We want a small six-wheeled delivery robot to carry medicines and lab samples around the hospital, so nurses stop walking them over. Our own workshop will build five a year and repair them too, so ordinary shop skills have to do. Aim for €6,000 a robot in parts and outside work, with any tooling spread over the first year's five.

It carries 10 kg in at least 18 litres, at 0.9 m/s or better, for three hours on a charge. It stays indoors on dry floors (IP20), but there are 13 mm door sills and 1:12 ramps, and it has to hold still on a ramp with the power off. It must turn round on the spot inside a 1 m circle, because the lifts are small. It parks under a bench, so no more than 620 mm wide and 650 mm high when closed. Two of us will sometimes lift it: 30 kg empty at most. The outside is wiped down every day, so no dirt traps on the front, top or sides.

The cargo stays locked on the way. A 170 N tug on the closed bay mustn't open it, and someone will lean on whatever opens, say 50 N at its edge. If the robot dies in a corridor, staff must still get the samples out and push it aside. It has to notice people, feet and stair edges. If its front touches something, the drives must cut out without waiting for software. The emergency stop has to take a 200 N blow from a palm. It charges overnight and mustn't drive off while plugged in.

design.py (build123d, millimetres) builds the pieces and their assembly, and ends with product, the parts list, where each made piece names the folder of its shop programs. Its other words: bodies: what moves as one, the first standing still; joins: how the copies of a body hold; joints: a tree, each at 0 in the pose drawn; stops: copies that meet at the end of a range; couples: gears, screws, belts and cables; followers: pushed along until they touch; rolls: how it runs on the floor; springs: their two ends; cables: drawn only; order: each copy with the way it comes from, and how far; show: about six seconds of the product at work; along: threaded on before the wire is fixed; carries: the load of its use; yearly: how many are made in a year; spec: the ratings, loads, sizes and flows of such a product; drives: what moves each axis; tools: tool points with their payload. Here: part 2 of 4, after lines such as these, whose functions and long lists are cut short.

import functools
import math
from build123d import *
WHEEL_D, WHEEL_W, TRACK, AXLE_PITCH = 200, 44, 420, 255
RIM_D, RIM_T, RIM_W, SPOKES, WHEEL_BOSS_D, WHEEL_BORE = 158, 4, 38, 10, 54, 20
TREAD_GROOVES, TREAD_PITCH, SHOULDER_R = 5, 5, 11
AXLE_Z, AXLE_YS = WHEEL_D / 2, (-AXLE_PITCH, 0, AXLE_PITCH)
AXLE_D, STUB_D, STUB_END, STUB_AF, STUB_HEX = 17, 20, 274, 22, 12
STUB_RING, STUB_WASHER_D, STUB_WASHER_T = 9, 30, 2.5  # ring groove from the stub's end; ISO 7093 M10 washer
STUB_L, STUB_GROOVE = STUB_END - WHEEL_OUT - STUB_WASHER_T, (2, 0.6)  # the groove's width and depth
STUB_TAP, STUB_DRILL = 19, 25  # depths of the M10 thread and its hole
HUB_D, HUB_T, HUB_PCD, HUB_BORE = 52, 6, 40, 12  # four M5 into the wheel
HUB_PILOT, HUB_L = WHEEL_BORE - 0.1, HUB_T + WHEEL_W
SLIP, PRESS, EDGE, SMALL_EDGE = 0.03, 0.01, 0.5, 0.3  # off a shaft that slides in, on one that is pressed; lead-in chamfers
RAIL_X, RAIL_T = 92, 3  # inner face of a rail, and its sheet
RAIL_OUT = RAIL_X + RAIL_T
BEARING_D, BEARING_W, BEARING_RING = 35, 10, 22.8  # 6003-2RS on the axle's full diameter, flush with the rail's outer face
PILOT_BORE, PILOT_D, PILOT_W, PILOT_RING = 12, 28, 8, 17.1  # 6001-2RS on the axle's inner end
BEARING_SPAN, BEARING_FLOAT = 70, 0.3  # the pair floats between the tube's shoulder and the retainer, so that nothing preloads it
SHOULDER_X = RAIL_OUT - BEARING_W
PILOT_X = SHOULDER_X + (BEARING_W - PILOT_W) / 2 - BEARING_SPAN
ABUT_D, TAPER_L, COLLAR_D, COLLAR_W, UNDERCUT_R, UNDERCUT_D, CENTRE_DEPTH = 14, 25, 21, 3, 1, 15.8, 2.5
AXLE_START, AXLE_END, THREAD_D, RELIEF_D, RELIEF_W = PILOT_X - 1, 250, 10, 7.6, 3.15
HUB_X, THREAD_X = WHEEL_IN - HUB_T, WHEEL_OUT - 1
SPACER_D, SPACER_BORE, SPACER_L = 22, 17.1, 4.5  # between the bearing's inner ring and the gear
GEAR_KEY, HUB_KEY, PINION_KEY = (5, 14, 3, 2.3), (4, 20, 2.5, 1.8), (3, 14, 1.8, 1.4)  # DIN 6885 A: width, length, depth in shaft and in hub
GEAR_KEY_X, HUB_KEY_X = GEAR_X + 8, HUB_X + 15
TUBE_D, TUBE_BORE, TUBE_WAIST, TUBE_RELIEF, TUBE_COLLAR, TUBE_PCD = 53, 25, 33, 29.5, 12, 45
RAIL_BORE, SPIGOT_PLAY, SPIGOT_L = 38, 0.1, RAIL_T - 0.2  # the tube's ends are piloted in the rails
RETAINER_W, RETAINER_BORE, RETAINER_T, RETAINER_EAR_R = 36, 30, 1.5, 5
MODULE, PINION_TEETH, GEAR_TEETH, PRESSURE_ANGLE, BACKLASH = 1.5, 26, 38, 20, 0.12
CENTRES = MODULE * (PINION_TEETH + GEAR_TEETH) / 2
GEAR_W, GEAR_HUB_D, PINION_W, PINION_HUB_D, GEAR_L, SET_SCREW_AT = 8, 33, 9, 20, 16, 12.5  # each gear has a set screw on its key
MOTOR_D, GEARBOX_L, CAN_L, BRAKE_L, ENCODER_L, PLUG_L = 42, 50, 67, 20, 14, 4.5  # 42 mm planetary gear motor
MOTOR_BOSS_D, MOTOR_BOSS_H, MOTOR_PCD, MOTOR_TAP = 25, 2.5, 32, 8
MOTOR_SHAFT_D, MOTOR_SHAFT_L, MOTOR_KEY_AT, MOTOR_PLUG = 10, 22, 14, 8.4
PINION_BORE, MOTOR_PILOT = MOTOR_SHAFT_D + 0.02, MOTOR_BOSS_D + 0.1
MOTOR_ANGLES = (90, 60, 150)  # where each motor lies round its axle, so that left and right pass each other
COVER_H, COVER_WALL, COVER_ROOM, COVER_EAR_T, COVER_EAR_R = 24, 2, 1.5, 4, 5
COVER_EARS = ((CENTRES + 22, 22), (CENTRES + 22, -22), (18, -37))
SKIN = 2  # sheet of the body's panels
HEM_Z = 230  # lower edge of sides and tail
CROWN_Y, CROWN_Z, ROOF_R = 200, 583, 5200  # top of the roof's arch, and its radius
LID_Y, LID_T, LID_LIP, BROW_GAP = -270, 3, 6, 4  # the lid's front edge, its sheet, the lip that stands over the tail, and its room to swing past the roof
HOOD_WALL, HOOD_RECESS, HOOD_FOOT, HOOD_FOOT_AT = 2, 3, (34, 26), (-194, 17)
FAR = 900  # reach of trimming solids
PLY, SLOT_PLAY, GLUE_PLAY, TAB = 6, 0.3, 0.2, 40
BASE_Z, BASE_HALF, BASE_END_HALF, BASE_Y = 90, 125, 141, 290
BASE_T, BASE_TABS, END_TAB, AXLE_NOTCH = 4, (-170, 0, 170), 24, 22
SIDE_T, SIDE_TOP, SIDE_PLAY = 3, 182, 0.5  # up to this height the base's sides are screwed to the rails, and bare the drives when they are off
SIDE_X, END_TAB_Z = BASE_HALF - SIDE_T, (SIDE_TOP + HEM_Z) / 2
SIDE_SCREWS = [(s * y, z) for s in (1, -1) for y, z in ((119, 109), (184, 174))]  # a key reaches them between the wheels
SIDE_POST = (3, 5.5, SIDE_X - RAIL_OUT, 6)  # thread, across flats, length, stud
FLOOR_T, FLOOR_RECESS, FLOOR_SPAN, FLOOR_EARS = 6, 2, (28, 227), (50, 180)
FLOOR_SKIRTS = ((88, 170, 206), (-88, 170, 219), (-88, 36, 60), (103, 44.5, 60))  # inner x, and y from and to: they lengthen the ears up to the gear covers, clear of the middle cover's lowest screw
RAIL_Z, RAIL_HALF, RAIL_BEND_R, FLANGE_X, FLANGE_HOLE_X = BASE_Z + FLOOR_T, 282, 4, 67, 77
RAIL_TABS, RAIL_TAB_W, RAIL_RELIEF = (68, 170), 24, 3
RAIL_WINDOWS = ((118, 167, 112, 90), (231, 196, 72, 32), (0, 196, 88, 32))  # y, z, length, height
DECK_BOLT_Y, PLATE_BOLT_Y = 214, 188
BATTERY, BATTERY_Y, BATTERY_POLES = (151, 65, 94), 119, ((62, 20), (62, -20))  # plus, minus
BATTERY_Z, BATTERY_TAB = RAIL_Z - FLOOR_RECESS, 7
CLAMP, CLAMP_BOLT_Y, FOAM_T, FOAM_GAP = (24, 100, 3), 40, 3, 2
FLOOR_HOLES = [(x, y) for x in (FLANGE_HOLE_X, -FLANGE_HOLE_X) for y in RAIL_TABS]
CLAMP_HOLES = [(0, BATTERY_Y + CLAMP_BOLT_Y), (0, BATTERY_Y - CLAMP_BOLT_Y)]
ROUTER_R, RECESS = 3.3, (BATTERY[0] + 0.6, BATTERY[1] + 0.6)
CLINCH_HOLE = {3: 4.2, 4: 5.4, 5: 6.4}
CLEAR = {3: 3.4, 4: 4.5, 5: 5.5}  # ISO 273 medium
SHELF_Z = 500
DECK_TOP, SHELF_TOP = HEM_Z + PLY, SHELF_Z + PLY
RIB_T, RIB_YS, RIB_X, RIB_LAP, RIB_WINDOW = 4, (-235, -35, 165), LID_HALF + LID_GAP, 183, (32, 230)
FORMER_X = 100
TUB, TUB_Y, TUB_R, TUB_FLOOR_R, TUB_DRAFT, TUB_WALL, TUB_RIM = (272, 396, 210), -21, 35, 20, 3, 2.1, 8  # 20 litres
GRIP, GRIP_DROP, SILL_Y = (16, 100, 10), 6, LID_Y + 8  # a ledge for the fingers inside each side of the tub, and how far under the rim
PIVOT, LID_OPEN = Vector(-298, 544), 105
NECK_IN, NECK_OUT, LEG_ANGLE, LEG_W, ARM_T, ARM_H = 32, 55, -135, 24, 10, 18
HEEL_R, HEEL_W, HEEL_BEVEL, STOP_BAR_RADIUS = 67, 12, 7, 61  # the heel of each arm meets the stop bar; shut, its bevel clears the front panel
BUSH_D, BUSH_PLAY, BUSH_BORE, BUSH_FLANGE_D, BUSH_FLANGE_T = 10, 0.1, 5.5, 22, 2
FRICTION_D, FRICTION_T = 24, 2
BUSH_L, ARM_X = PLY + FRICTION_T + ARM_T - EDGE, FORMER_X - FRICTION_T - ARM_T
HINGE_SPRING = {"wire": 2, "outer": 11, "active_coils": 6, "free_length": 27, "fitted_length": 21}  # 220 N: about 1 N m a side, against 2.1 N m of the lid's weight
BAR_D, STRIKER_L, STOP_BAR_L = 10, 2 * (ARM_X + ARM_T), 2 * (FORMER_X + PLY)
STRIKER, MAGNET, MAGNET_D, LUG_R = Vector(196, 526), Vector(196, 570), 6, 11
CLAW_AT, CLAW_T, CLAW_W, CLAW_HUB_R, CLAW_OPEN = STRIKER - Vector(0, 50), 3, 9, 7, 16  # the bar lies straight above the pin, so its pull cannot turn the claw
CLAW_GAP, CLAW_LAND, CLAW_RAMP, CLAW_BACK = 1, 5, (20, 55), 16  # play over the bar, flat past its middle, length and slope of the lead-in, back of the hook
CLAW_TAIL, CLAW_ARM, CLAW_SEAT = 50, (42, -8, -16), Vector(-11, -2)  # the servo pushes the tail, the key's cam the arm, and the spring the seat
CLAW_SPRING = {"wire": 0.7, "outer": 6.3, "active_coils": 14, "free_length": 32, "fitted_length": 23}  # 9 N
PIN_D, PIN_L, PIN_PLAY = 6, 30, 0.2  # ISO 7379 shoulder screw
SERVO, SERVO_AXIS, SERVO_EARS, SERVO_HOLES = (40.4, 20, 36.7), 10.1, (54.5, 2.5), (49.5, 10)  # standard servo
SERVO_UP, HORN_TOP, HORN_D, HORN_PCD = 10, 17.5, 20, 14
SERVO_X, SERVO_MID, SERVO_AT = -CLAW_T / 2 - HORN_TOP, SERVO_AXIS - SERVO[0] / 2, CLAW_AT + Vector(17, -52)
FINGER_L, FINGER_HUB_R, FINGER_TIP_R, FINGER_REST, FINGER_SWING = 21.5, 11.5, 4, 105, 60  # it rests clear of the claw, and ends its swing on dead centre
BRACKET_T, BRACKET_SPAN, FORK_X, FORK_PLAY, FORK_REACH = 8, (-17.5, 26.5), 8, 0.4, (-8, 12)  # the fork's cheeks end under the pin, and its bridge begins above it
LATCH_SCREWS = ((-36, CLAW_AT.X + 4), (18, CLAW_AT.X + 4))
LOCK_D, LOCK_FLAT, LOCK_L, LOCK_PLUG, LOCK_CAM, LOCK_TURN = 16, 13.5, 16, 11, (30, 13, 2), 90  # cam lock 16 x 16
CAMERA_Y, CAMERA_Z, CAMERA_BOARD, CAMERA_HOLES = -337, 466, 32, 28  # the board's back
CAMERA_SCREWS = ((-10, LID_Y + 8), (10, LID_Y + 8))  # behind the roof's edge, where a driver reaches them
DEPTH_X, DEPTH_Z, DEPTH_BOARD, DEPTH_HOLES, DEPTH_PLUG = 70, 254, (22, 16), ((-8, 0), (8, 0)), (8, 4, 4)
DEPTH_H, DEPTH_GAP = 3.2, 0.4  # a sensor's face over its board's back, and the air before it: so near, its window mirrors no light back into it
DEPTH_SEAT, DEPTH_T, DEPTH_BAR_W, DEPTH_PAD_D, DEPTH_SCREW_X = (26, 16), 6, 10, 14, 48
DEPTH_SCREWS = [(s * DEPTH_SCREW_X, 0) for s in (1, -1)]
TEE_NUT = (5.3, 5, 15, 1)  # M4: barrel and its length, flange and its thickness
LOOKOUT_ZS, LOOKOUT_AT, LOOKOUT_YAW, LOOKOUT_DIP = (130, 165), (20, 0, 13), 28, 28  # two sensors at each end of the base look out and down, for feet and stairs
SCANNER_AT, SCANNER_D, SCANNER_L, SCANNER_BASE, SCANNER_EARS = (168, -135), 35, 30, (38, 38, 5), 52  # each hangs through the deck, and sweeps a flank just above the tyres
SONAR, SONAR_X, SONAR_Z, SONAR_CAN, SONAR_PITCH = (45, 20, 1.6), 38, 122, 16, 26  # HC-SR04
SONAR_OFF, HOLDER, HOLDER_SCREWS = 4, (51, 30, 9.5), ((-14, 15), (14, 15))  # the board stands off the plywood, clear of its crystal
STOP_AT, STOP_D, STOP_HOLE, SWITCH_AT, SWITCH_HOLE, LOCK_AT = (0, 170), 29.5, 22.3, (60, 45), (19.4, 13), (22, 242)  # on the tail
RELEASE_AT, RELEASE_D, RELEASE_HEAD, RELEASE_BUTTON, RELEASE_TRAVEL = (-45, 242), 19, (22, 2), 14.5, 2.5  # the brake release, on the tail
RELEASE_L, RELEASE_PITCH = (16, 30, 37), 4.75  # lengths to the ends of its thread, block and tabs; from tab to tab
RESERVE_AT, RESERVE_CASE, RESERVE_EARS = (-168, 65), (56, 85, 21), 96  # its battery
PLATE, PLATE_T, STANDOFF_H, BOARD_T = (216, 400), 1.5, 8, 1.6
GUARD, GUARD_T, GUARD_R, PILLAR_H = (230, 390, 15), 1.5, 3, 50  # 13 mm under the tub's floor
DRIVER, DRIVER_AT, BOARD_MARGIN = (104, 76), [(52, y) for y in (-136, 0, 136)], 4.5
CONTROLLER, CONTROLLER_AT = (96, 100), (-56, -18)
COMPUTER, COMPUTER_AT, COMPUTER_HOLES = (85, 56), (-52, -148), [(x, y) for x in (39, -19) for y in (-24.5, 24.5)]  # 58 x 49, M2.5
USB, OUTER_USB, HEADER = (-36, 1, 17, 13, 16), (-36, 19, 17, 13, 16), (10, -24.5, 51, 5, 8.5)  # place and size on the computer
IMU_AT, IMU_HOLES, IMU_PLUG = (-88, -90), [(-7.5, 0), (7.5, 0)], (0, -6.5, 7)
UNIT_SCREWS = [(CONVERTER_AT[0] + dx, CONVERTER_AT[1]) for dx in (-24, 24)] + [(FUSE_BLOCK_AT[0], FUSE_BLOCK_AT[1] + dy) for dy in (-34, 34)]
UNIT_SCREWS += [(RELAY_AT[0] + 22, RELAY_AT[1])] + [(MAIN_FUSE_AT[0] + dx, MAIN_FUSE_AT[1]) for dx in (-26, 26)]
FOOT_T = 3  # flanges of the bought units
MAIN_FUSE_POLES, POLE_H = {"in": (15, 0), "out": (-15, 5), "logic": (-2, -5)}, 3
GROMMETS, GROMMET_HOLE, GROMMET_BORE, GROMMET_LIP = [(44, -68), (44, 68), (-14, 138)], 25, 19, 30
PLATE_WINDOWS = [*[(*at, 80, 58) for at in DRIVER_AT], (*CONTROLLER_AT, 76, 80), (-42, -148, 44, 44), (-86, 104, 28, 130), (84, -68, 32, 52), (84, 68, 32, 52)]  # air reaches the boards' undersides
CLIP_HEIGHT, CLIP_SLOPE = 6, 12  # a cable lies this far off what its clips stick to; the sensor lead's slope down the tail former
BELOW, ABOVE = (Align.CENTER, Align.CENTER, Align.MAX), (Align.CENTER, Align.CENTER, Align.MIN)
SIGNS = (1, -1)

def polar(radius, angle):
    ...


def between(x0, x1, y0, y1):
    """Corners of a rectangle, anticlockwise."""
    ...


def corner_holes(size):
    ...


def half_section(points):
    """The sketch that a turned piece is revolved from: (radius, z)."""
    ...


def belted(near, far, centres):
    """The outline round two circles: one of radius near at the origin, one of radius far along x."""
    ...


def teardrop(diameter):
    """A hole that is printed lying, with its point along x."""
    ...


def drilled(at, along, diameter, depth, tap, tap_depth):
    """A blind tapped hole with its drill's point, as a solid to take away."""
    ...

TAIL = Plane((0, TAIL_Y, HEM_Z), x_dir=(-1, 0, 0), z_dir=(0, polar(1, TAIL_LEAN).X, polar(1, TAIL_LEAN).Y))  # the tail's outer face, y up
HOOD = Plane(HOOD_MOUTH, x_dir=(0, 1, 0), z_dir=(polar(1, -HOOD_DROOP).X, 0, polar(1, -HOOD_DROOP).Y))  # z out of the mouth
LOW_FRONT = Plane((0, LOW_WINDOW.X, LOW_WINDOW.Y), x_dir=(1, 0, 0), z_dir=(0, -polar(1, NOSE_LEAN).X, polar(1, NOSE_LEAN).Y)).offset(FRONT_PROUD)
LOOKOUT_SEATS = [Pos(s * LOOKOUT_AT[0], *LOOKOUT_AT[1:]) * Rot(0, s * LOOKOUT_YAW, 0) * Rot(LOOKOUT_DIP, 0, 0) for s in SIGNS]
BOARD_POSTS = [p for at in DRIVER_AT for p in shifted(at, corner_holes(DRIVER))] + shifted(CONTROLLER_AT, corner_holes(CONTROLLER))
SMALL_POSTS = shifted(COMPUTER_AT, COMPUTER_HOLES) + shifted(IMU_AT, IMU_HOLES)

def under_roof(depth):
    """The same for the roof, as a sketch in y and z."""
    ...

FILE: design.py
# ======== Lid arms and latch
def make_lid_arm():
    end, half = STRIKER.X + LUG_R, HEEL_W / 2
    with BuildPart() as arm:
        with BuildSketch() as flat:
            add(under_roof(LID_T))
            add(under_roof(LID_T + ARM_H), mode=Mode.SUBTRACT)
            Polygon(*between(PIVOT.X + NECK_IN, end, 0, FAR), align=None, mode=Mode.INTERSECT)
            Polygon((STRIKER.X - 3 * LUG_R, CROWN_Z - ARM_H), STRIKER - (LUG_R, 0), STRIKER + (LUG_R, 0), (end, CROWN_Z - ARM_H), align=None)
            with Locations(STRIKER):
                Circle(LUG_R)
            with BuildSketch(mode=Mode.PRIVATE) as neck:  # the swan neck swings round the roof's edge
                Circle(NECK_OUT)
                Circle(NECK_IN, mode=Mode.SUBTRACT)
                Polygon((0, 0), polar(FAR, LEG_ANGLE), polar(FAR, -60), polar(FAR, 10), align=None, mode=Mode.INTERSECT)
                SlotArc(Edge.make_line((0, 0), polar(NECK_OUT - LEG_W / 2 - EDGE, LEG_ANGLE)), LEG_W)
                Polygon((0, -half), (HEEL_R - HEEL_BEVEL, -half), (HEEL_R, 0), (HEEL_R, half), (0, half), rotation=LEG_ANGLE, align=None)
                fillet(neck.vertices().sort_by_distance(polar(NECK_IN, LEG_ANGLE + 20))[0], 6)
                fillet(neck.vertices().sort_by_distance(polar(NECK_OUT, LEG_ANGLE + 6))[0], 4)
                Circle(BUSH_D / 2, mode=Mode.SUBTRACT)
            with Locations(PIVOT):
                add(neck.sketch)
            fillet(flat.vertices().sort_by_distance(PIVOT + polar(NECK_OUT, 0))[0], 14)
            for at, d in ((STRIKER, BAR_D), (MAGNET, MAGNET_D)):
                with Locations(at):
                    Circle((d + GLUE_PLAY) / 2, mode=Mode.SUBTRACT)
        extrude(amount=ARM_T)
    return arm.part


def make_hinge_bush():
    with BuildPart() as bush:
        Cylinder(BUSH_FLANGE_D / 2, BUSH_FLANGE_T, align=BELOW)
        Cylinder((BUSH_D - BUSH_PLAY) / 2, BUSH_L, align=ABOVE)
        chamfer(bush.edges().group_by(Axis.Z)[-1], SMALL_EDGE)
        Hole(BUSH_BORE / 2)
    return bush.part


def coil(sizes):
    return ring(sizes["outer"], sizes["outer"] - 2 * sizes["wire"], sizes["fitted_length"])


def make_hinge_spring():
    return coil(HINGE_SPRING)


def make_claw_spring():
    return coil(CLAW_SPRING)


def make_striker_bar():
    with BuildPart() as bar:
        Cylinder(BAR_D / 2, STRIKER_L)
    return bar.part


def make_stop_bar():
    with BuildPart() as bar:  # lies in both nose formers; the heels of the open lid rest against it
        Cylinder(BAR_D / 2, STOP_BAR_L)
    return bar.part


def make_claw():
    bar, throat, half = STRIKER.Y - CLAW_AT.Y, BAR_D / 2 + CLAW_GAP, CLAW_W / 2
    tip = Vector(-CLAW_LAND, bar + throat + 2)
    with BuildPart() as claw:  # about its pin; the closing lid pushes it back by the lead-in, and the spring throws it over the bar
        with BuildSketch() as flat:
            Polygon((-half, -CLAW_TAIL), (half, -CLAW_TAIL), (half, 0), (CLAW_BACK, bar - throat), (CLAW_BACK, bar + 14), tip + polar(*CLAW_RAMP), tip,
                    (-CLAW_LAND, bar + throat), (throat, bar + throat), (throat, bar - throat), (-half, SHELF_Z - CLAW_AT.Y + 2), align=None)
            Polygon(*between(0, *CLAW_ARM), align=None)
            fillet(flat.vertices(), 1)
            Circle(CLAW_HUB_R)
            Polygon(*between(CLAW_SEAT.X - 4, 0, CLAW_SEAT.Y, CLAW_SEAT.Y - 6), align=None)
            with Locations(CLAW_SEAT):
                Trapezoid(3, 2, 70, align=(Align.CENTER, Align.MIN))  # centres the spring
            Circle((PIN_D + PIN_PLAY) / 2, mode=Mode.SUBTRACT)
        extrude(amount=CLAW_T)
    return claw.part


def make_servo_finger():
    with BuildPart() as finger:
        with BuildSketch():
            add(belted(FINGER_HUB_R, FINGER_TIP_R, FINGER_L))
            with PolarLocations(HORN_PCD / 2, 2):
                Circle(CLEAR[3] / 2, mode=Mode.SUBTRACT)
        extrude(amount=CLAW_T)
    return finger.part


def make_latch_bracket():
    top, wall, (front, back) = SHELF_Z - CLAW_AT.Y, SERVO_X - BRACKET_T, BRACKET_SPAN
    case = SERVO_AT - CLAW_AT - Vector(0, SERVO_MID)
    with BuildPart() as bracket:  # about the claw's pin; a pull on the locked lid presses it against the shelf
        with BuildSketch(Plane.XZ.offset(-back)):
            Polygon(*between(LATCH_SCREWS[0][0] - 7, LATCH_SCREWS[1][0] + 7, top, top - BRACKET_T + 1), align=None)
            Polygon(*between(wall, FORK_X, top, FORK_REACH[0]), align=None)
            Polygon(*between(wall, SERVO_X, top, case.Y - SERVO_EARS[0] / 2 - 3), align=None)
        extrude(amount=back - front)
        with BuildSketch(Plane.YZ):  # the fork; its bridge stops the shut claw
            Polygon(*between(front, back, FORK_REACH[0], FORK_REACH[1]), align=None)
            Polygon(*between(-CLAW_W / 2, back, FORK_REACH[0], top), align=None)
        extrude(amount=(CLAW_T + FORK_PLAY) / 2, both=True, mode=Mode.SUBTRACT)
        with BuildSketch(Plane.YZ.offset(wall)):  # the servo's seat is open behind, so that it slides in with its lead
            with Locations(case):
                Rectangle(SERVO[1] + 2 * SLOT_PLAY, SERVO[0] + 2 * SLOT_PLAY)
                with GridLocations(*SERVO_HOLES[::-1], 2, 2):
                    Circle(2.4 / 2)
        extrude(amount=BRACKET_T, mode=Mode.SUBTRACT)
        with BuildSketch(Plane.YZ.offset(wall)):  # holds the pin's nut
            RegularPolygon((8 + SLOT_PLAY) / 2, 6, major_radius=False)
        extrude(amount=FORK_X - PIN_L - wall, mode=Mode.SUBTRACT)
        with BuildSketch(Plane.YZ):
            add(teardrop(PIN_D + PIN_PLAY))
        extrude(amount=-wall, both=True, mode=Mode.SUBTRACT)
        with BuildSketch(Plane.XY.offset(CLAW_SEAT.Y + CLAW_SPRING["fitted_length"])):  # the spring's pocket
            with Locations((0, CLAW_SEAT.X)):
                add(teardrop(CLAW_SPRING["outer"] + 2 * EDGE), rotation=90)
        extrude(amount=-2 * top, mode=Mode.SUBTRACT)
        with Locations(*[(x, y - CLAW_AT.X, top) for x, y in LATCH_SCREWS]):
            Hole(2.8 / 2, BRACKET_T)
    return bracket.part


def make_camera_bracket():
    top, half = SHELF_Z - CAMERA_Z, CAMERA_BOARD / 2 + 3
    with BuildPart() as bracket:  # in the camera's coordinates: it looks along z, y points up
        with BuildSketch():
            Polygon(*between(-half, half, -half, top), align=None)
            RectangleRounded(20, 20, 3, mode=Mode.SUBTRACT)
            with GridLocations(CAMERA_HOLES, CAMERA_HOLES, 2, 2):
                Circle(1.8 / 2, mode=Mode.SUBTRACT)
        extrude(amount=-BRACKET_T + 2)
        with Locations((0, top, 0)):
            Box(2 * half, BRACKET_T - 1, CAMERA_SCREWS[0][1] - CAMERA_Y + 7, align=(Align.CENTER, Align.MAX, Align.MAX))
        with Locations(*[Location((x, top, CAMERA_Y - y), (-90, 0, 0)) for x, y in CAMERA_SCREWS]):
            Hole(2.8 / 2, BRACKET_T)
    return bracket.part


def make_depth_bracket():
    barrel, length, _, flange_t = TEE_NUT
    pad_top = DEPTH_H + DEPTH_GAP - flange_t
    with BuildPart() as bracket:  # rides on the front panel; with its two screws out, it comes up through the tub's opening with both sensors
        with BuildSketch():
            Rectangle(2 * DEPTH_X, DEPTH_BAR_W)
            with GridLocations(2 * DEPTH_X, 0, 2, 1):
                Rectangle(*DEPTH_SEAT)
                RectangleRounded(DEPTH_PLUG[0] + 2, DEPTH_PLUG[1] + 3, 1, mode=Mode.SUBTRACT)
                with Locations(*DEPTH_HOLES):
                    Circle(1.8 / 2, mode=Mode.SUBTRACT)
        extrude(amount=-DEPTH_T)
        with Locations(*[(x, y, pad_top) for x, y in DEPTH_SCREWS]):  # the pads bear on the nuts' flanges, and so set the sensors' gap
            Cylinder(DEPTH_PAD_D / 2, pad_top + DEPTH_T, align=BELOW)
            CounterBoreHole(CLEAR[4] / 2, (barrel + SLOT_PLAY) / 2, length + EDGE)
    return bracket.part


# ======== Chassis
def cover_outline(margin):
    """Round both gears of a drive, margin clear of their tips; the axle at the origin, the motor along x."""
    return belted(*(MODULE * (teeth + 2) / 2 + margin for teeth in (GEAR_TEETH, PINION_TEETH)), CENTRES)


def rail_flange(z, way):
    """Section of a flange that turns inward from the web, with its outer face at z; way: +1 at the top."""
    centre = Vector(RAIL_X - RAIL_BEND_R, z - way * (RAIL_BEND_R + RAIL_T))
    with BuildSketch(Plane.XZ) as section:
        with Locations(centre):
            Circle(RAIL_BEND_R + RAIL_T)
            Circle(RAIL_BEND_R, mode=Mode.SUBTRACT)
        Polygon(*between(centre.X, FAR, centre.Y, z), align=None, mode=Mode.INTERSECT)
        Polygon(*between(FLANGE_X, centre.X, z, z - way * RAIL_T), align=None)
    return section.sketch


def make_rail():
    bend, tabs = RAIL_BEND_R + RAIL_T, [s * y for s in SIGNS for y in RAIL_TABS]
    drives = [Location((y, AXLE_Z), angle) for y, angle in zip(AXLE_YS, MOTOR_ANGLES)]
    with BuildPart() as rail:
        with BuildSketch(Plane.YZ.offset(RAIL_X)):
            Polygon(*between(-RAIL_HALF, RAIL_HALF, RAIL_Z, HEM_Z - bend), align=None)
            with Locations(*drives):
                add(cover_outline(COVER_ROOM + COVER_WALL))
            with Locations(drives[1]):  # the middle cover's lowest ear lies at the web's edge
                SlotArc(Edge.make_line(COVER_EARS[2], (0, 0)), 2 * (COVER_EAR_R + 2))
            with Locations(*[(y, RAIL_Z) for y in tabs]):
                Rectangle(RAIL_TAB_W, 2 * bend, mode=Mode.SUBTRACT)
                with GridLocations(RAIL_TAB_W + RAIL_RELIEF, 0, 2, 1):
                    SlotOverall(2 * (bend + RAIL_RELIEF), RAIL_RELIEF, rotation=90, mode=Mode.SUBTRACT)
            for y, z, length, height in RAIL_WINDOWS:
                with Locations(*{(y, z), (-y, z)}):
                    RectangleRounded(length, height, 10, mode=Mode.SUBTRACT)
            with Locations(*drives):
                Circle(RAIL_BORE / 2, mode=Mode.SUBTRACT)
                with Locations(*COVER_EARS):
                    Circle(3 / 2, mode=Mode.SUBTRACT)  # tapped M3
                with Locations((CENTRES, 0)):
                    Circle(MOTOR_PILOT / 2, mode=Mode.SUBTRACT)
                    with PolarLocations(MOTOR_PCD / 2, 4, 45):
                        Circle(CLEAR[4] / 2, mode=Mode.SUBTRACT)
            with Locations(*SIDE_SCREWS):
                Circle(SIDE_POST[0] / 2, mode=Mode.SUBTRACT)  # tapped M3
            with Locations(*[(y, AXLE_Z) for y in AXLE_YS]):
                with PolarLocations(TUBE_PCD / 2, 4, 45):
                    Circle(CLEAR[4] / 2, mode=Mode.SUBTRACT)
        extrude(amount=RAIL_T)
        extrude(rail_flange(HEM_Z, 1), amount=RAIL_HALF, both=True)
        for y in tabs:
            extrude(Pos(0, y) * rail_flange(RAIL_Z, -1), amount=RAIL_TAB_W / 2, both=True)
        seats = [e for e in rail.edges().filter_by(GeomType.CIRCLE) if abs(e.arc_center.X - RAIL_X) < 0.01 and 2 * e.radius > MOTOR_BOSS_D and e.is_closed]
        chamfer(seats, SMALL_EDGE)
        for size, z, ys in ((5, HEM_Z, (-DECK_BOLT_Y, DECK_BOLT_Y)), (4, HEM_Z, (-PLATE_BOLT_Y, PLATE_BOLT_Y)), (4, RAIL_Z + RAIL_T, tabs)):
            with Locations(*[(FLANGE_HOLE_X, y, z) for y in ys]):
                Hole(CLINCH_HOLE[size] / 2, RAIL_T)
    return rail.part


def make_axle_tube():
    neck, end, floor = RAIL_X - TUBE_COLLAR, RAIL_X + SPIGOT_L, PILOT_X - BEARING_FLOAT
    pilot, relief, seat, spigot, rim = PILOT_D / 2, TUBE_RELIEF / 2, BEARING_D / 2, (RAIL_BORE - SPIGOT_PLAY) / 2, TUBE_D / 2
    half = [(TUBE_BORE / 2, floor), (pilot, floor), (pilot, PILOT_X + PILOT_W + 1), (relief, PILOT_X + PILOT_W + 3), (relief, SHOULDER_X - 1), (seat, SHOULDER_X - 1), (seat, end - EDGE), (seat + EDGE, end),
            (spigot - SMALL_EDGE, end), (spigot, end - SMALL_EDGE), (spigot, RAIL_X), (rim - EDGE, RAIL_X), (rim, RAIL_X - EDGE), (rim, neck + EDGE), (rim - EDGE, neck), (TUBE_WAIST / 2, neck)]
    with BuildPart() as tube:
        revolve(half_section(half + [(r, -z) for r, z in half[::-1]]), Axis.Z)
        with PolarLocations(TUBE_PCD / 2, 4, 45):
            Hole(4 / 2)  # tapped M4 through both collars
    return tube.part


def make_bearing_retainer():
    with BuildPart() as plate:  # lies under two of the tube's screws; with it off, the axle draws out with both its bearings
        with BuildSketch():
            with PolarLocations(0, 2):
                add(belted(RETAINER_W / 2, RETAINER_EAR_R, TUBE_PCD / 2))
            Circle(RETAINER_BORE / 2, mode=Mode.SUBTRACT)
            with PolarLocations(TUBE_PCD / 2, 2):
                Circle(CLEAR[4] / 2, mode=Mode.SUBTRACT)
        extrude(amount=RETAINER_T)
    return plate.part


def make_bearing_spacer():
    with BuildPart() as spacer:
        Cylinder(SPACER_D / 2, SPACER_L, align=ABOVE)
        Hole(SPACER_BORE / 2)
        chamfer(spacer.edges().filter_by(GeomType.CIRCLE).group_by(Axis.Z)[-1], SMALL_EDGE)
    return spacer.part


def make_axle():
    pilot, journal, body, seat = (PILOT_BORE + PRESS) / 2, (AXLE_D + PRESS) / 2, (AXLE_D - SLIP) / 2, (HUB_BORE - SLIP) / 2
    abut, collar, groove = PILOT_X + PILOT_W, SHOULDER_X - COLLAR_W, SHOULDER_X + UNDERCUT_R
    with BuildPart() as axle:  # each bearing is pressed on from its own end, by its inner ring, against its own shoulder
        revolve(half_section([
            (0, AXLE_START), (pilot - EDGE, AXLE_START), (pilot, AXLE_START + EDGE), (pilot, abut), (ABUT_D / 2, abut), (ABUT_D / 2, collar - TAPER_L), (AXLE_D / 2, collar), (COLLAR_D / 2, collar), (COLLAR_D / 2, groove),
            (journal, groove), (journal, RAIL_OUT), (body, RAIL_OUT + 1), (body, HUB_X - EDGE), (body - EDGE, HUB_X), (seat, HUB_X), (seat, THREAD_X - EDGE),
            (seat - EDGE, THREAD_X), (THREAD_D / 2, THREAD_X), (THREAD_D / 2, AXLE_END - 1), (THREAD_D / 2 - 1, AXLE_END), (0, AXLE_END)]), Axis.Z)
        with BuildSketch(Plane.XZ):  # round undercut at the collar
            with Locations((UNDERCUT_D / 2, groove)):
                SlotOverall(COLLAR_D, 2 * UNDERCUT_R, align=(Align.MIN, Align.CENTER))
        revolve(axis=Axis.Z, mode=Mode.SUBTRACT)
        revolve(half_section(between(RELIEF_D / 2, COLLAR_D, THREAD_X, THREAD_X + RELIEF_W)), Axis.Z, mode=Mode.SUBTRACT)
        for z, s in ((AXLE_START, 1), (AXLE_END, -1)):  # centre holes
            revolve(half_section([(0, z), (CENTRE_DEPTH * math.tan(math.radians(30)), z), (0, z + s * CENTRE_DEPTH)]), Axis.Z, mode=Mode.SUBTRACT)
        for (width, length, depth, _), d, z in ((GEAR_KEY, AXLE_D, GEAR_KEY_X), (HUB_KEY, HUB_BORE, HUB_KEY_X)):
            with BuildSketch(Plane.YZ.offset(d / 2 - depth)):
                with Locations((0, z)):
                    SlotOverall(length, width, rotation=90)
            extrude(amount=d, mode=Mode.SUBTRACT)
    return axle.part


def involute_teeth(teeth):
    """A spur gear's outline with a tooth on +x."""
    pitch, angle = MODULE * teeth / 2, math.radians(PRESSURE_ANGLE)
    base, root, tip = pitch * math.cos(angle), pitch - 1.25 * MODULE, pitch + MODULE
    involute = lambda a: math.tan(a) - a
    half = lambda r: math.degrees((math.pi * MODULE / 2 - BACKLASH) / (2 * pitch) + involute(angle) - involute(math.acos(min(base / r, 1))))
    foot = max(base, root) + 0.3
    with BuildSketch() as outline:
        with BuildLine():
            for k in range(teeth):
                at = lambda r, side, k=k: polar(r, 360 * k / teeth + side * half(r))
                for side in SIGNS:
                    Line(at(root, side), at(foot, side))
                    ThreePointArc(at(foot, side), at(pitch, side), at(tip, side))
                RadiusArc(at(tip, -1), at(tip, 1), -tip)
                RadiusArc(at(root, 1), at(root, -1, k + 1), -root)
        make_face()
    return outline.sketch


def spur_gear(teeth, width, hub, bore, key):
    with BuildPart() as gear:
        Cylinder(hub / 2, GEAR_L, align=ABOVE)
        chamfer(gear.edges().group_by(Axis.Z)[-1], EDGE)
        extrude(involute_teeth(teeth), amount=width, dir=(0, 0, 1))
        revolve(half_section([(0, 0), (bore / 2 + EDGE, 0), (bore / 2, EDGE), (bore / 2, GEAR_L), (0, GEAR_L)]), Axis.Z, mode=Mode.SUBTRACT)
        Box(bore / 2 + key[3], key[0] + SLIP, GEAR_L, align=(Align.MIN, Align.CENTER, Align.MIN), mode=Mode.SUBTRACT)
        with Locations(Plane((0, 0, SET_SCREW_AT), z_dir=(1, 0, 0))):
            Cylinder(4 / 2, hub, align=ABOVE, mode=Mode.SUBTRACT)  # M4 set screw
    return gear.part


def make_axle_gear():
    return spur_gear(GEAR_TEETH, GEAR_W, GEAR_HUB_D, AXLE_D, GEAR_KEY)


def make_pinion():
    return spur_gear(PINION_TEETH, PINION_W, PINION_HUB_D, PINION_BORE, PINION_KEY)


def make_gear_cover():
    with BuildPart() as cover:
        extrude(cover_outline(COVER_ROOM + COVER_WALL), amount=COVER_H)
        chamfer(cover.edges().group_by(Axis.Z)[-1], 0.6)
        with BuildSketch():
            for ear in COVER_EARS:
                SlotArc(Edge.make_line(ear, (min(ear[0], CENTRES), 0)), 2 * COVER_EAR_R)
            with Locations(*COVER_EARS):
                Circle(CLEAR[3] / 2, mode=Mode.SUBTRACT)
        extrude(amount=COVER_EAR_T)
        extrude(cover_outline(COVER_ROOM), amount=COVER_H - COVER_WALL, mode=Mode.SUBTRACT)
        Hole(AXLE_D / 2 + 0.6)
    return cover.part


def make_wheel_hub():
    pilot, length = HUB_PILOT / 2, HUB_L
    with BuildPart() as hub:
        revolve(half_section([(HUB_BORE / 2 + EDGE, 0), (HUB_D / 2 - EDGE, 0), (HUB_D / 2, EDGE), (HUB_D / 2, HUB_T), (pilot, HUB_T), (pilot, length - EDGE),
                              (pilot - EDGE, length), (HUB_BORE / 2, length), (HUB_BORE / 2, EDGE)]), Axis.Z)
        Box(HUB_BORE / 2 + HUB_KEY[3], HUB_KEY[0] + SLIP, length, align=(Align.MIN, Align.CENTER, Align.MIN), mode=Mode.SUBTRACT)
        with PolarLocations(HUB_PCD / 2, 4, 45):
            Hole(CLEAR[5] / 2)
    return hub.part


def make_axle_stub():
    with BuildPart() as stub:  # a long cap nut that holds the wheel on
        Cylinder(STUB_D / 2, STUB_L, align=ABOVE)
        chamfer(stub.edges().group_by(Axis.Z)[-1], 1)
        with BuildSketch():
            RegularPolygon(STUB_AF / 2, 6, major_radius=False)
        extrude(amount=STUB_HEX)
        revolve(half_section(between(STUB_D / 2 - STUB_GROOVE[1], STUB_D, STUB_L - STUB_RING - STUB_GROOVE[0], STUB_L - STUB_RING)), Axis.Z, mode=Mode.SUBTRACT)
        add(drilled((0, 0, 0), (0, 0, 1), 8.5, STUB_DRILL, THREAD_D, STUB_TAP), mode=Mode.SUBTRACT)
    return stub.part


def make_floor():
    with BuildPart() as floor:
        with BuildSketch() as flat:
            Polygon(*between(-RAIL_X + 2, RAIL_X - 2, *FLOOR_SPAN), align=None)
            Polygon(*between(SIDE_T - SIDE_X, SIDE_X - SIDE_T, *FLOOR_EARS), align=None)
            fillet(flat.vertices(), 5)
            for x, near, far in FLOOR_SKIRTS:
                Polygon(*between(x, math.copysign(SIDE_X - SIDE_T, x), near, far), align=None)
            with Locations(*FLOOR_HOLES):
                Circle(CLEAR[4] / 2, mode=Mode.SUBTRACT)
            with Locations(*CLAMP_HOLES):
                Circle(CLEAR[5] / 2, mode=Mode.SUBTRACT)
        extrude(amount=FLOOR_T)
        with BuildSketch(Plane.XY.offset(FLOOR_T)):
            with Locations((0, BATTERY_Y)):
                RectangleRounded(*RECESS, ROUTER_R)
        extrude(amount=-FLOOR_RECESS, mode=Mode.SUBTRACT)
    return floor.part


def make_battery_clamp():
    with BuildPart() as bar:
        with BuildSketch():
            RectangleRounded(*CLAMP[:2], 5)
            with GridLocations(0, 2 * CLAMP_BOLT_Y, 1, 2):
                Circle(CLEAR[5] / 2, mode=Mode.SUBTRACT)
        extrude(amount=CLAMP[2])
    return bar.part


def make_electronics_plate():
    with BuildPart() as plate:
        with BuildSketch():
            RectangleRounded(*PLATE, 6)
            with GridLocations(2 * FLANGE_HOLE_X, 2 * PLATE_BOLT_Y, 2, 2):
                Circle(CLEAR[4] / 2, mode=Mode.SUBTRACT)
            with Locations(*BOARD_POSTS, *SMALL_POSTS, *UNIT_SCREWS):
                Circle(CLINCH_HOLE[3] / 2, mode=Mode.SUBTRACT)
            with Locations(*GROMMETS):
                Circle(GROMMET_HOLE / 2, mode=Mode.SUBTRACT)
            for x, y, width, length in PLATE_WINDOWS:
                with Locations((x, y)):
                    RectangleRounded(width, length, 8, mode=Mode.SUBTRACT)
        extrude(amount=PLATE_T)
    return plate.part

def make_guard():
    width, length, depth = GUARD
    hanging = (Align.CENTER, Align.MAX)
    with BuildPart() as guard:  # keeps spills, dropped things and the tub off the boards and their leads; its skirts stiffen it
        with BuildSketch(Plane.XZ):
            with Locations((0, GUARD_T)):
                RectangleRounded(width, 2 * depth, GUARD_R + GUARD_T, align=hanging)
                Rectangle(width, depth, align=hanging, mode=Mode.INTERSECT)
            RectangleRounded(width - 2 * GUARD_T, 2 * depth, GUARD_R, align=hanging, mode=Mode.SUBTRACT)
        extrude(amount=length / 2, both=True)
        with GridLocations(2 * FLANGE_HOLE_X, 2 * PLATE_BOLT_Y, 2, 2):
            Hole(CLEAR[4] / 2)
    return guard.part


def bare_board(size):
    with BuildPart() as board:
        with BuildSketch():
            Rectangle(*size)
            with Locations(*corner_holes(size)):
                Circle(3.2 / 2, mode=Mode.SUBTRACT)
        extrude(amount=BOARD_T)
    return board.part


def make_driver_board():
    return bare_board(DRIVER)


def make_controller_board():
    return bare_board(CONTROLLER)


# ======== Bought: wheels, motors, batteries and other units
def make_tyre():
    with BuildPart() as tyre:
        with BuildSketch(Plane.XZ) as section:
            Polygon(*between(RIM_D / 2, WHEEL_D / 2, -WHEEL_W / 2, WHEEL_W / 2), align=None)
            fillet(section.vertices().group_by(Axis.X)[-1], SHOULDER_R)
            chamfer(section.vertices().group_by(Axis.X)[0], (WHEEL_W - RIM_W) / 2)
            with Locations((WHEEL_D / 2, 0)):
                with GridLocations(0, TREAD_PITCH, 1, TREAD_GROOVES):
                    Rectangle(3, 1.6, mode=Mode.SUBTRACT)
        revolve(axis=Axis.Z)
    return tyre.part


def make_wheel_centre():
    boss, rim = WHEEL_BOSS_D / 2, RIM_D / 2 - RIM_T
    side = [(WHEEL_BORE / 2, WHEEL_W / 2), (boss - 7, WHEEL_W / 2), (boss + 3, RIM_W / 2), (rim, RIM_W / 2 - 4), (rim, RIM_W / 2), (RIM_D / 2, RIM_W / 2)]
    back = [(WHEEL_BORE / 2, -WHEEL_W / 2), (boss, -WHEEL_W / 2), *[(r, -z) for r, z in side[2:]]]
    with BuildPart() as centre:
        revolve(half_section(side + back[::-1]), Axis.Z)
        with BuildSketch() as windows:  # between ten spokes that taper to the rim
            Circle(rim)
            Circle(boss + 1, mode=Mode.SUBTRACT)
            with PolarLocations(0, SPOKES):
                Polygon((boss - 2, -6.5), (rim + 1, -1.8), (rim + 1, 1.8), (boss - 2, 6.5), align=None, mode=Mode.SUBTRACT)
            fillet(windows.vertices(), 1.2)
        extrude(amount=WHEEL_W, both=True, mode=Mode.SUBTRACT)
        with Locations((0, 0, -WHEEL_W / 2)):
            with PolarLocations(HUB_PCD / 2, 4, 45):
                Cylinder(5 / 2, 14, align=ABOVE, mode=Mode.SUBTRACT)
    return centre.part


def gear_motor(brake):
    end = -GEARBOX_L - CAN_L - brake
    with BuildPart() as motor:
        Cylinder(MOTOR_D / 2, GEARBOX_L, align=BELOW)
        chamfer(motor.edges().filter_by(GeomType.CIRCLE), 0.4)
        Cylinder(MOTOR_BOSS_D / 2, MOTOR_BOSS_H, align=ABOVE)
        with Locations((0, 0, -GEARBOX_L)):
            Cylinder(MOTOR_D / 2 - 0.1, CAN_L, align=BELOW)
        if brake:
            with Locations((0, 0, end)):
                Cylinder(MOTOR_D / 2 - 1, brake, align=ABOVE)
        with Locations((0, 0, end)):
            Cylinder(MOTOR_D / 2 - 2, ENCODER_L, align=BELOW)
        with Locations((MOTOR_PLUG, 0, end - ENCODER_L)):
            Box(5, 15, PLUG_L, align=BELOW)  # six-way plug
        with PolarLocations(MOTOR_PCD / 2, 4, 45):
            Hole(4 / 2, MOTOR_TAP)
        Hole(MOTOR_SHAFT_D / 2 + 0.1, MOTOR_TAP)
    return motor.part


def make_motor_shaft():
    with BuildPart() as shaft:
        with Locations((0, 0, MOTOR_SHAFT_L)):
            Cylinder(MOTOR_SHAFT_D / 2, MOTOR_SHAFT_L + MOTOR_TAP, align=BELOW)
        chamfer(shaft.edges().group_by(Axis.Z)[-1], 0.4)
        with BuildSketch(Plane.YZ.offset(MOTOR_SHAFT_D / 2 - PINION_KEY[2])):
            with Locations((0, MOTOR_KEY_AT)):
                SlotOverall(PINION_KEY[1], PINION_KEY[0], rotation=90)
        extrude(amount=MOTOR_SHAFT_D, mode=Mode.SUBTRACT)
    return shaft.part


def make_battery():
    with BuildPart() as battery:
        Box(*BATTERY, align=ABOVE)
        fillet(battery.edges().filter_by(Axis.Z), 3)
        with Locations(*[(x, y, BATTERY[2]) for x, y in BATTERY_POLES]):
            Box(0.8, 6.3, BATTERY_TAB, align=ABOVE)  # F2 tabs
    return battery.part


def make_servo_case():
    with BuildPart() as case:
        with Locations((SERVO_MID, 0, SERVO_UP)):
            Box(*SERVO, align=BELOW)
        fillet(case.edges().filter_by(Axis.Z), 1)
        with BuildSketch():
            with Locations((SERVO_MID, 0)):
                RectangleRounded(SERVO_EARS[0], SERVO[1], 1.6)
                with GridLocations(*SERVO_HOLES, 2, 2):
                    Circle(3.4 / 2, mode=Mode.SUBTRACT)
        extrude(amount=SERVO_EARS[1])
        with Locations((0, 0, SERVO_UP)):
            Cylinder(13 / 2, 1.6, align=ABOVE)
            Hole(3.05, 4)
    return case.part


def make_servo_horn():
    with BuildPart() as horn:  # the output with its aluminium disc
        revolve(half_section([(0, SERVO_UP - 4), (2.95, SERVO_UP - 4), (2.95, SERVO_UP + 2), (4.5, SERVO_UP + 2), (4.5, HORN_TOP - 3.5), (HORN_D / 2, HORN_TOP - 3.5), (HORN_D / 2, HORN_TOP), (0, HORN_TOP)]), Axis.Z)
        with Locations((0, 0, HORN_TOP)):
            with PolarLocations(HORN_PCD / 2, 2):
                Hole(3 / 2, 3.5)
    return horn.part


def make_stop_body():
    with BuildPart() as body:
        Cylinder(STOP_D / 2, 11, align=ABOVE)
        fillet(body.edges().group_by(Axis.Z)[-1], 1.2)
        Cylinder(22 / 2, 13, align=BELOW)
        with Locations((0, 0, 11)):
            Hole(9.15, 6)
    return body.part


def make_stop_head():
    with BuildPart() as head:
        with Locations((0, 0, 20)):
            Cylinder(40 / 2, 19, align=ABOVE)
        fillet(head.edges().group_by(Axis.Z)[-1], 9.5)
        with Locations((0, 0, 10.2)):
            Cylinder(9, 12, align=ABOVE)
    return head.part


def make_stop_contacts():
    with BuildPart() as contacts:
        with Locations((0, 0, -13)):
            Box(29.5, 29.5, 6, align=BELOW)
        with Locations((-5, 0, -19), (5, 0, -19)):
            Box(9.7, 38, 28, align=BELOW)
    return contacts.part


def make_lock_barrel():
    with BuildPart() as barrel:
        Cylinder(LOCK_D / 2, LOCK_L, align=BELOW)
        Box(LOCK_D, LOCK_FLAT, 2 * LOCK_L, mode=Mode.INTERSECT)
        Cylinder(19 / 2, 2, align=ABOVE)
        chamfer(barrel.edges().group_by(Axis.Z)[-1], 0.8)
        Hole(LOCK_PLUG / 2 + 0.05)
    return barrel.part


def make_lock_plug():
    with BuildPart() as plug:
        with Locations((0, 0, 2)):
            Cylinder(LOCK_PLUG / 2, LOCK_L + 2.2, align=BELOW)
            Box(2.3, 6.8, LOCK_L, align=BELOW, mode=Mode.SUBTRACT)  # keyway
    return plug.part


def make_lock_cam():
    length, width, thickness = LOCK_CAM
    with BuildPart() as cam:  # with the head of its screw
        with BuildSketch(Plane.XY.offset(-LOCK_L - 0.2)) as flat:
            Rectangle(length, width, align=(Align.MIN, Align.CENTER))
            fillet(flat.vertices().group_by(Axis.X)[-1], 3)
            Circle(width / 2)
        extrude(amount=-thickness)
        with BuildSketch(Plane.XY.offset(-LOCK_L - 0.2)):
            RegularPolygon(7 / 2, 6, major_radius=False)
        extrude(amount=-5.5)
    return cam.part


def make_switch_housing():
    with BuildPart() as housing:
        Box(21, 15, 2, align=ABOVE)
        fillet(housing.edges().filter_by(Axis.Z), 1)
        Box(18.9, 12.7, 12.5, align=BELOW)
        with BuildSketch(Plane.XZ):  # snap wedges
            Polygon((9.4, -8), (10.15, -2.9), (9.65, -SKIN), (9.4, -SKIN), align=None)
            mirror(about=Plane.YZ)
        extrude(amount=2.8, both=True)
        with Locations((0, 0, 2)):
            Box(16.9, 11.3, 6.6, align=BELOW, mode=Mode.SUBTRACT)
        with Locations(Location((0, 0, 1), (90, 0, 0))):
            Cylinder(0.65, 12.2, mode=Mode.SUBTRACT)
        with Locations((0, 0, -12.5), (7, 0, -12.5)):
            Box(0.8, 4.8, 7.5, align=BELOW)
    return housing.part


def make_switch_rocker():
    with BuildPart() as rocker:
        with BuildSketch(Plane.XZ):
            Circle(8.3)
            Polygon((-8.3, -2), (8.3, -2), (8.3, 2.8), (0, 1.3), (-8.3, 2.8), align=None, mode=Mode.INTERSECT)
        extrude(amount=5.5, both=True)
        Cylinder(0.6, 12.1, rotation=(90, 0, 0))
    return rocker.part


def make_charge_socket():
    with BuildPart() as socket:
        revolve(half_section([(0, -7.5), (8, -7.5), (8, -2.5), (9.5, -2.5), (9.5, 0), (8, 0), (8, 11.5), (6.6, 11.5), (6.6, 1), (0, 1)]), Axis.Z)
        with Locations((0, 0, -12)):
            with PolarLocations(3.8, 3):
                Cylinder(1, 21.5, align=ABOVE)
    return socket.part


def make_release_body():
    (threaded, block, tabs), (head, height) = RELEASE_L, RELEASE_HEAD
    with BuildPart() as body:
        Cylinder(head / 2, height, align=ABOVE)
        chamfer(body.edges().group_by(Axis.Z)[-1], 0.8)
        Cylinder(RELEASE_D / 2, threaded, align=BELOW)
        Cylinder(RELEASE_D / 2 - 1, block, align=BELOW)
        with GridLocations(RELEASE_PITCH, 0, 3, 1):
            Box(0.5, 2.8, tabs, align=BELOW)
        with Locations((0, 0, height)):
            Hole(RELEASE_BUTTON / 2 + 0.1, 2.6 + RELEASE_TRAVEL)
    return body.part


def make_release_button():
    with BuildPart() as button:
        with Locations((0, 0, RELEASE_HEAD[1] + 0.3)):
            Cylinder(RELEASE_BUTTON / 2, 2.8, align=BELOW)
        fillet(button.edges().group_by(Axis.Z)[-1], 0.25)
    return button.part


def make_release_nut():
    with BuildPart() as nut:
        with BuildSketch(Plane.XY.offset(-SKIN)):
            RegularPolygon(RELEASE_HEAD[0] / 2, 6, major_radius=False)
            Circle(RELEASE_D / 2 + 0.04, mode=Mode.SUBTRACT)
        extrude(amount=-3)
    return nut.part


def make_scanner():
    with BuildPart() as scanner:  # upside down: its base lies on the deck, and its head turns inside the drum
        with BuildSketch():
            RectangleRounded(*SCANNER_BASE[:2], 4)
            SlotCenterToCenter(SCANNER_EARS, 10, rotation=90)
            with GridLocations(0, SCANNER_EARS, 1, 2):
                Circle(3 / 2, mode=Mode.SUBTRACT)
        extrude(amount=SCANNER_BASE[2])
        Cylinder(SCANNER_D / 2, SCANNER_L, align=BELOW)
        fillet(scanner.edges().group_by(Axis.Z)[0], 2)
    return scanner.part


def make_sonar():
    with BuildPart() as sonar:
        Box(*SONAR, align=BELOW)
        with GridLocations(SONAR_PITCH, 0, 2, 1):
            Cylinder(SONAR_CAN / 2, 12, align=ABOVE)
        with Locations((0, SONAR[1] / 2 - 3, -SONAR[2])):
            Box(10, 6, 2.5, align=BELOW)  # four-way plug
        with Locations((0, 3 - SONAR[1] / 2)):
            Box(10, 4, 3.5, align=ABOVE)  # crystal
    return sonar.part


def make_camera():
    with BuildPart() as camera:
        Box(CAMERA_BOARD, CAMERA_BOARD, BOARD_T, align=ABOVE)
        Box(16, 16, 8, align=ABOVE)
        Cylinder(14 / 2, 19, align=ABOVE)  # M12 lens
        Box(10, 4, 4, align=BELOW)  # USB plug
        with GridLocations(CAMERA_HOLES, CAMERA_HOLES, 2, 2):
            Hole(2.4 / 2)
    return camera.part


def make_depth_sensor():
    with BuildPart() as sensor:
        Box(*DEPTH_BOARD, BOARD_T, align=ABOVE)
        Box(6.4, 3, DEPTH_H, align=ABOVE)
        Box(*DEPTH_PLUG, align=BELOW)
        with Locations(*DEPTH_HOLES):
            Hole(2.4 / 2)
    return sensor.part


def make_computer():
    with BuildPart() as computer:
        with BuildSketch():
            RectangleRounded(*COMPUTER, 3)
            with Locations(*COMPUTER_HOLES):
                Circle(2.7 / 2, mode=Mode.SUBTRACT)
        extrude(amount=BOARD_T)
        for x, y, *size in (OUTER_USB, USB, (-34, -18, 21, 16, 13.5), HEADER, (13, -3, 15, 15, 8), (31, 25, 9, 7, 3.2)):
            with Locations((x, y, BOARD_T)):  # USB, USB, Ethernet, pin header, heat sink, power
                Box(*size, align=ABOVE)
    return computer.part


def make_imu():
    with BuildPart() as imu:
        Box(21, 18, BOARD_T, align=ABOVE)
        Box(4, 4, 2.6, align=ABOVE)
        with Locations(IMU_PLUG):
            Box(10, 4, IMU_PLUG[2], align=BELOW)
        with Locations(*IMU_HOLES):
            Hole(2.7 / 2)
    return imu.part


def flanged_unit(foot, case, holes, terminals, foot_shift=0):
    """A case on a screwed foot, with terminals on its top."""
    with BuildPart() as unit:
        with BuildSketch():
            with Locations((foot_shift, 0)):
                RectangleRounded(*foot, 3)
            with Locations(*holes):
                Circle(CLEAR[3] / 2, mode=Mode.SUBTRACT)
        extrude(amount=FOOT_T)
        with BuildSketch():
            RectangleRounded(*case[:2], 2)
        extrude(amount=case[2])
        for x, y in terminals:
            with Locations((x, y, case[2])):
                Cylinder(2.5, POLE_H, align=ABOVE)
    return unit.part


def ring(outside, bore, height):
    with BuildPart() as part:
        Cylinder(outside / 2, height, align=ABOVE)
        Hole(bore / 2)
    return part.part


def inner_ring(outside, bore, width):
    with BuildPart() as part:
        add(ring(outside, bore, width))
        chamfer(part.edges().filter_by(GeomType.CIRCLE).group_by(SortBy.RADIUS)[0], SMALL_EDGE)
    return part.part


def rod(diameter, length):
    with BuildPart() as part:
        Cylinder(diameter / 2, length, align=ABOVE)
        chamfer(part.edges().filter_by(GeomType.CIRCLE), 0.2)
    return part.part


def make_grommet():
    bore, groove, lip = GROMMET_BORE / 2, GROMMET_HOLE / 2, GROMMET_LIP / 2
    with BuildPart() as grommet:
        revolve(half_section([(bore, -2), (lip, -2), (lip, 0), (groove, 0), (groove, PLATE_T), (lip, PLATE_T), (lip, PLATE_T + 2), (bore, PLATE_T + 2)]), Axis.Z)
    return grommet.part


def make_battery_pad():
    with BuildPart() as pad:  # drawn free; the clamp squeezes it by a third
        Box(CLAMP[0], BATTERY[1] - 5, FOAM_T, align=BELOW)
    return pad.part


def make_cable_clip():
    with BuildPart() as clip:  # the cable runs along x
        Box(16, 16, 1.5, align=ABOVE)
        with BuildSketch(Plane.YZ):
            with Locations((0, CLIP_HEIGHT)):
                Circle(4)
                Rectangle(4, CLIP_HEIGHT, align=(Align.CENTER, Align.MAX))
                Circle(2.6, mode=Mode.SUBTRACT)
                Rectangle(2.6, 5, align=(Align.CENTER, Align.MIN), mode=Mode.SUBTRACT)
        extrude(amount=4, both=True)
    return clip.part


# ======== Standard parts
HEADS = {  # standard and thread: diameter and height of the head, size of its socket
    ("ISO7380", 3): (5.7, 1.65, 2), ("ISO7380", 4): (7.6, 2.2, 2.5), ("ISO7380", 5): (9.5, 2.75, 3), ("ISO4762", 5): (8.5, 5, 4), ("ISO7045", 2.5): (5, 2.1, 1.5),
    ("TAPPING", 2.2): (4.2, 1.8, 1.3), ("TAPPING", 2.9): (5.5, 2.4, 1.6), ("TAPPING", 3.5): (7, 2.6, 2)}


@functools.cache
def screw(standard, d, length):
    head, height, socket = HEADS[standard, d]
    point, tip = (0.8 * d, 0.1 * d) if standard == "TAPPING" else (0.12 * d, 0.38 * d)
    with BuildPart() as part:
        with BuildSketch(Plane.XZ):
            with BuildLine():
                rim = (head / 2, height * {"ISO7380": 0.15, "ISO4762": 0.9}.get(standard, 0.45))
                top = (head * (0.45 if standard == "ISO4762" else 0.25), height)
                Polyline(top, (0, height), (0, -length), (tip, -length), (d / 2, point - length), (d / 2, 0), (head / 2, 0), rim)
                RadiusArc(rim, top, -0.6 * head)
            make_face()
        revolve(axis=Axis.Z)
        with BuildSketch(Plane.XY.offset(height)):
            RegularPolygon(socket / 2, 6, major_radius=False)
        extrude(amount=-0.6 * height, mode=Mode.SUBTRACT)
    return part.part


def make_set_screw():
    with BuildPart() as part:
        Cylinder(4 / 2, 6, align=BELOW)
        chamfer(part.edges().group_by(Axis.Z)[0], 0.45)
        with BuildSketch():
            RegularPolygon(1, 6, major_radius=False)
        extrude(amount=-2.3, mode=Mode.SUBTRACT)
    return part.part


def hex_nut(d, flats, height, collar=0):
    with BuildPart() as nut:
        with BuildSketch():
            RegularPolygon(flats / 2, 6, major_radius=False)
        extrude(amount=height)
        if collar:
            Cylinder(flats / 2 - 0.4, height + collar, align=ABOVE)
        Hole(d / 2)
    return nut.part


def clinch_nut(d):
    body, height = {3: (6.3, 1.5), 4: (7.9, 2), 5: (8.7, 2)}[d]
    with BuildPart() as nut:
        Cylinder(body / 2, height, align=ABOVE)
        Cylinder(CLINCH_HOLE[d] / 2, 0.9, align=BELOW)
        Hole(d / 2)
    return nut.part


def parallel_key(width, length, *_):
    with BuildPart() as key:
        with BuildSketch():
            SlotOverall(length, width)
        extrude(amount=width)
        chamfer(key.edges().group_by(Axis.Z)[0] + key.edges().group_by(Axis.Z)[-1], 0.25)
    return key.part


def make_claw_pin():
    head, relief, neck, end = 4.5, 2, 2.4, 9.5
    with BuildPart() as pin:  # the shoulder's end lies at z = 0
        with Locations((0, 0, PIN_L)):
            Cylinder(10 / 2, head, align=ABOVE)
            chamfer(pin.edges().group_by(Axis.Z)[-1], 0.4)
            Cylinder(0.47 * PIN_D, relief, align=BELOW)
        with BuildSketch(Plane.XY.offset(PIN_L + head)):
            RegularPolygon(3 / 2, 6, major_radius=False)
        extrude(amount=-2.4, mode=Mode.SUBTRACT)
        Cylinder(PIN_D / 2, PIN_L - relief, align=ABOVE)
        chamfer(pin.edges().group_by(Axis.Z)[0], 0.18)
        Cylinder(3.86 / 2, neck, align=BELOW)
        with Locations((0, 0, -neck)):
            Cylinder(5 / 2, end - neck, align=BELOW)
        chamfer(pin.edges().group_by(Axis.Z)[0], 0.48)
    return pin.part


def standoff(d, flats, length, stud):
    with BuildPart() as post:
        with BuildSketch():
            RegularPolygon(flats / 2, 6, major_radius=False)
        extrude(amount=length)
        Cylinder(d / 2, stud, align=BELOW)
        with Locations((0, 0, length)):
            Hole(d / 2, stud + 1)
    return post.part


def make_tee_nut():
    barrel, length, flange, thickness = TEE_NUT
    with BuildPart() as nut:
        Cylinder(barrel / 2, length, align=ABOVE)
        Cylinder(flange / 2, thickness, align=BELOW)
        Hole(4 / 2)
    return nut.part


# ======== Places
def out(z):
    return Pos(0, 0, z)


def pointing(at, way):
    return Plane(at, z_dir=way).location


def across(x):
    """A flat piece drawn in y and z, from x toward +x."""
    return Plane.YZ.offset(x).location


TURNS, FLIP = (Rot(0, 0, 0), Rot(0, 0, 180)), Rot(180, 0, 0)  # the right half of the chassis is the left half turned round
WHEELS = ("front left", "middle left", "rear left", "rear right", "middle right", "front right")
AXLES = [turn * Pos(0, y, AXLE_Z) * across(0) for turn in TURNS for y in AXLE_YS]  # z points outward
DRIVES = [axle * Rot(0, 0, angle) for axle, angle in zip(AXLES, MOTOR_ANGLES * 2)]  # x points at the motor
MOTORS = [drive * Pos(CENTRES, 0, 0) for drive in DRIVES]
PINIONS = [motor * Rot(0, 0, 180 / PINION_TEETH) for motor in MOTORS]
BRAKED, PLAIN = (1, 2, 3, 4), (0, 5)  # middle and rear: whichever two axles the rigid chassis stands on, one of them is braked
RADIAL = Rot(0, 90, 0)
FOUR = [polar(1, 45 + 90 * k) for k in range(4)]
FLOORS = [turn * out(BASE_Z) for turn in TURNS]
BATTERIES = [turn * Pos(0, BATTERY_Y, BATTERY_Z) for turn in TURNS]
CLAMP_H = BATTERY[2] + FOAM_GAP
HINGES = [pointing((s * FORMER_X, PIVOT.X, PIVOT.Y), (-s, 0, 0)) for s in SIGNS]  # z points inward from the former's face
SPRING_SEAT = FRICTION_T + ARM_T + 1
SPRING_TOP = SPRING_SEAT + HINGE_SPRING["fitted_length"]
GRIP_X = TUB[0] / 2 - TUB_WALL - (TUB_WALL + GRIP_DROP) * math.tan(math.radians(TUB_DRAFT))
GRIPS = [Pos(0, TUB_Y, SHELF_TOP) * turn * Pos(GRIP_X, 0, -GRIP_DROP) * Rot(0, TUB_DRAFT, 0) for turn in TURNS]
ENDS = [turn * Plane.XZ.offset(BASE_Y).location for turn in TURNS]
HOLDERS = [ENDS[1] * Pos(s * SONAR_X, SONAR_Z) for s in SIGNS]
SONARS = [holder * out(-SONAR_OFF) for holder in HOLDERS]
LATCH = Pos(0, CLAW_AT.X, CLAW_AT.Y)
SERVO_SEAT, HORN = (across(SERVO_X) * Pos(SERVO_AT) * Rot(0, 0, angle) for angle in (-90, FINGER_REST))
SPRING_FOOT = LATCH * Pos(0, CLAW_SEAT.X, CLAW_SEAT.Y)
EYE = Plane.XZ.shift_origin((0, 0, CAMERA_Z)).offset(-CAMERA_Y).location
DEPTH_BRACKET = LOW_FRONT.location * out(-SKIN - DEPTH_GAP - DEPTH_H)
DEPTHS = [DEPTH_BRACKET * Pos(s * DEPTH_X, 0) for s in SIGNS]
LOOKOUT_FEET = [end * Pos(0, z, BASE_T) for end, z in zip(ENDS, LOOKOUT_ZS)]
LOOKOUTS = [foot * seat for foot in LOOKOUT_FEET for seat in LOOKOUT_SEATS]
SCANNERS = [Pos(s * SCANNER_AT[0], SCANNER_AT[1], DECK_TOP) * turn for s, turn in zip(SIGNS, TURNS)]
SIDE_POSTS = [turn * across(RAIL_OUT) * Pos(y, z) for turn in TURNS for y, z in SIDE_SCREWS]
RELEASE, RESERVE = TAIL.location * Pos(RELEASE_AT), Pos(*RESERVE_AT, DECK_TOP)
STOP, SWITCH, LOCK = TAIL.location * Pos(*STOP_AT, -SKIN), TAIL.location * Pos(SWITCH_AT), TAIL.location * Pos(LOCK_AT) * Rot(0, 0, 90)
SOCKET = HOOD.location * out(-HOOD_RECESS - HOOD_WALL)
DECK_BOLTS, PLATE_BOLTS = ([turn * Pos(FLANGE_HOLE_X, s * y, HEM_Z) for turn in TURNS for s in SIGNS] for y in (DECK_BOLT_Y, PLATE_BOLT_Y))
TAB_NUTS = [turn * Pos(FLANGE_HOLE_X, s * y, RAIL_Z + RAIL_T) for turn in TURNS for s in SIGNS for y in RAIL_TABS]
CLIPS = {  # the cable, and each clip's board and place
    "camera": [*[("Nose former-2", Plane((-FORMER_X, -345, z), x_dir=(0, 0, -1), z_dir=(1, 0, 0))) for z in (400, 290)], ("Deck-1", Plane((-134, -230, DECK_TOP), x_dir=(0, 1, 0), z_dir=(0, 0, 1)))],
    "lid": [("Tail former-1", Plane((FORMER_X + PLY, 230 + polar(run, CLIP_SLOPE).Y, 420 - polar(run, CLIP_SLOPE).X), x_dir=(0, polar(1, CLIP_SLOPE).Y, -polar(1, CLIP_SLOPE).X), z_dir=(1, 0, 0))) for run in (0, 110)],
    "charge": [("Deck-1", Plane((x, 230, DECK_TOP), x_dir=(-1, 0, 0), z_dir=(0, 0, 1))) for x in (140, 50, -20)],
    "contact": [("Nose former-2", Plane((-FORMER_X - PLY, -340, z), x_dir=(0, 0, -1), z_dir=(-1, 0, 0))) for z in (430, 300)]}
CLIP_SEATS = [seat for seats in CLIPS.values() for seat in seats]


def rib_places(y):
    return Pos(0, y + RIB_T) * Plane.XZ.location, Pos(0, y) * TURNS[1] * Plane.XZ.location


def pair(x, thickness):
    """A flat piece whose inner face lies at x, and its fellow on the right."""
    return across(x), across(-x - thickness)
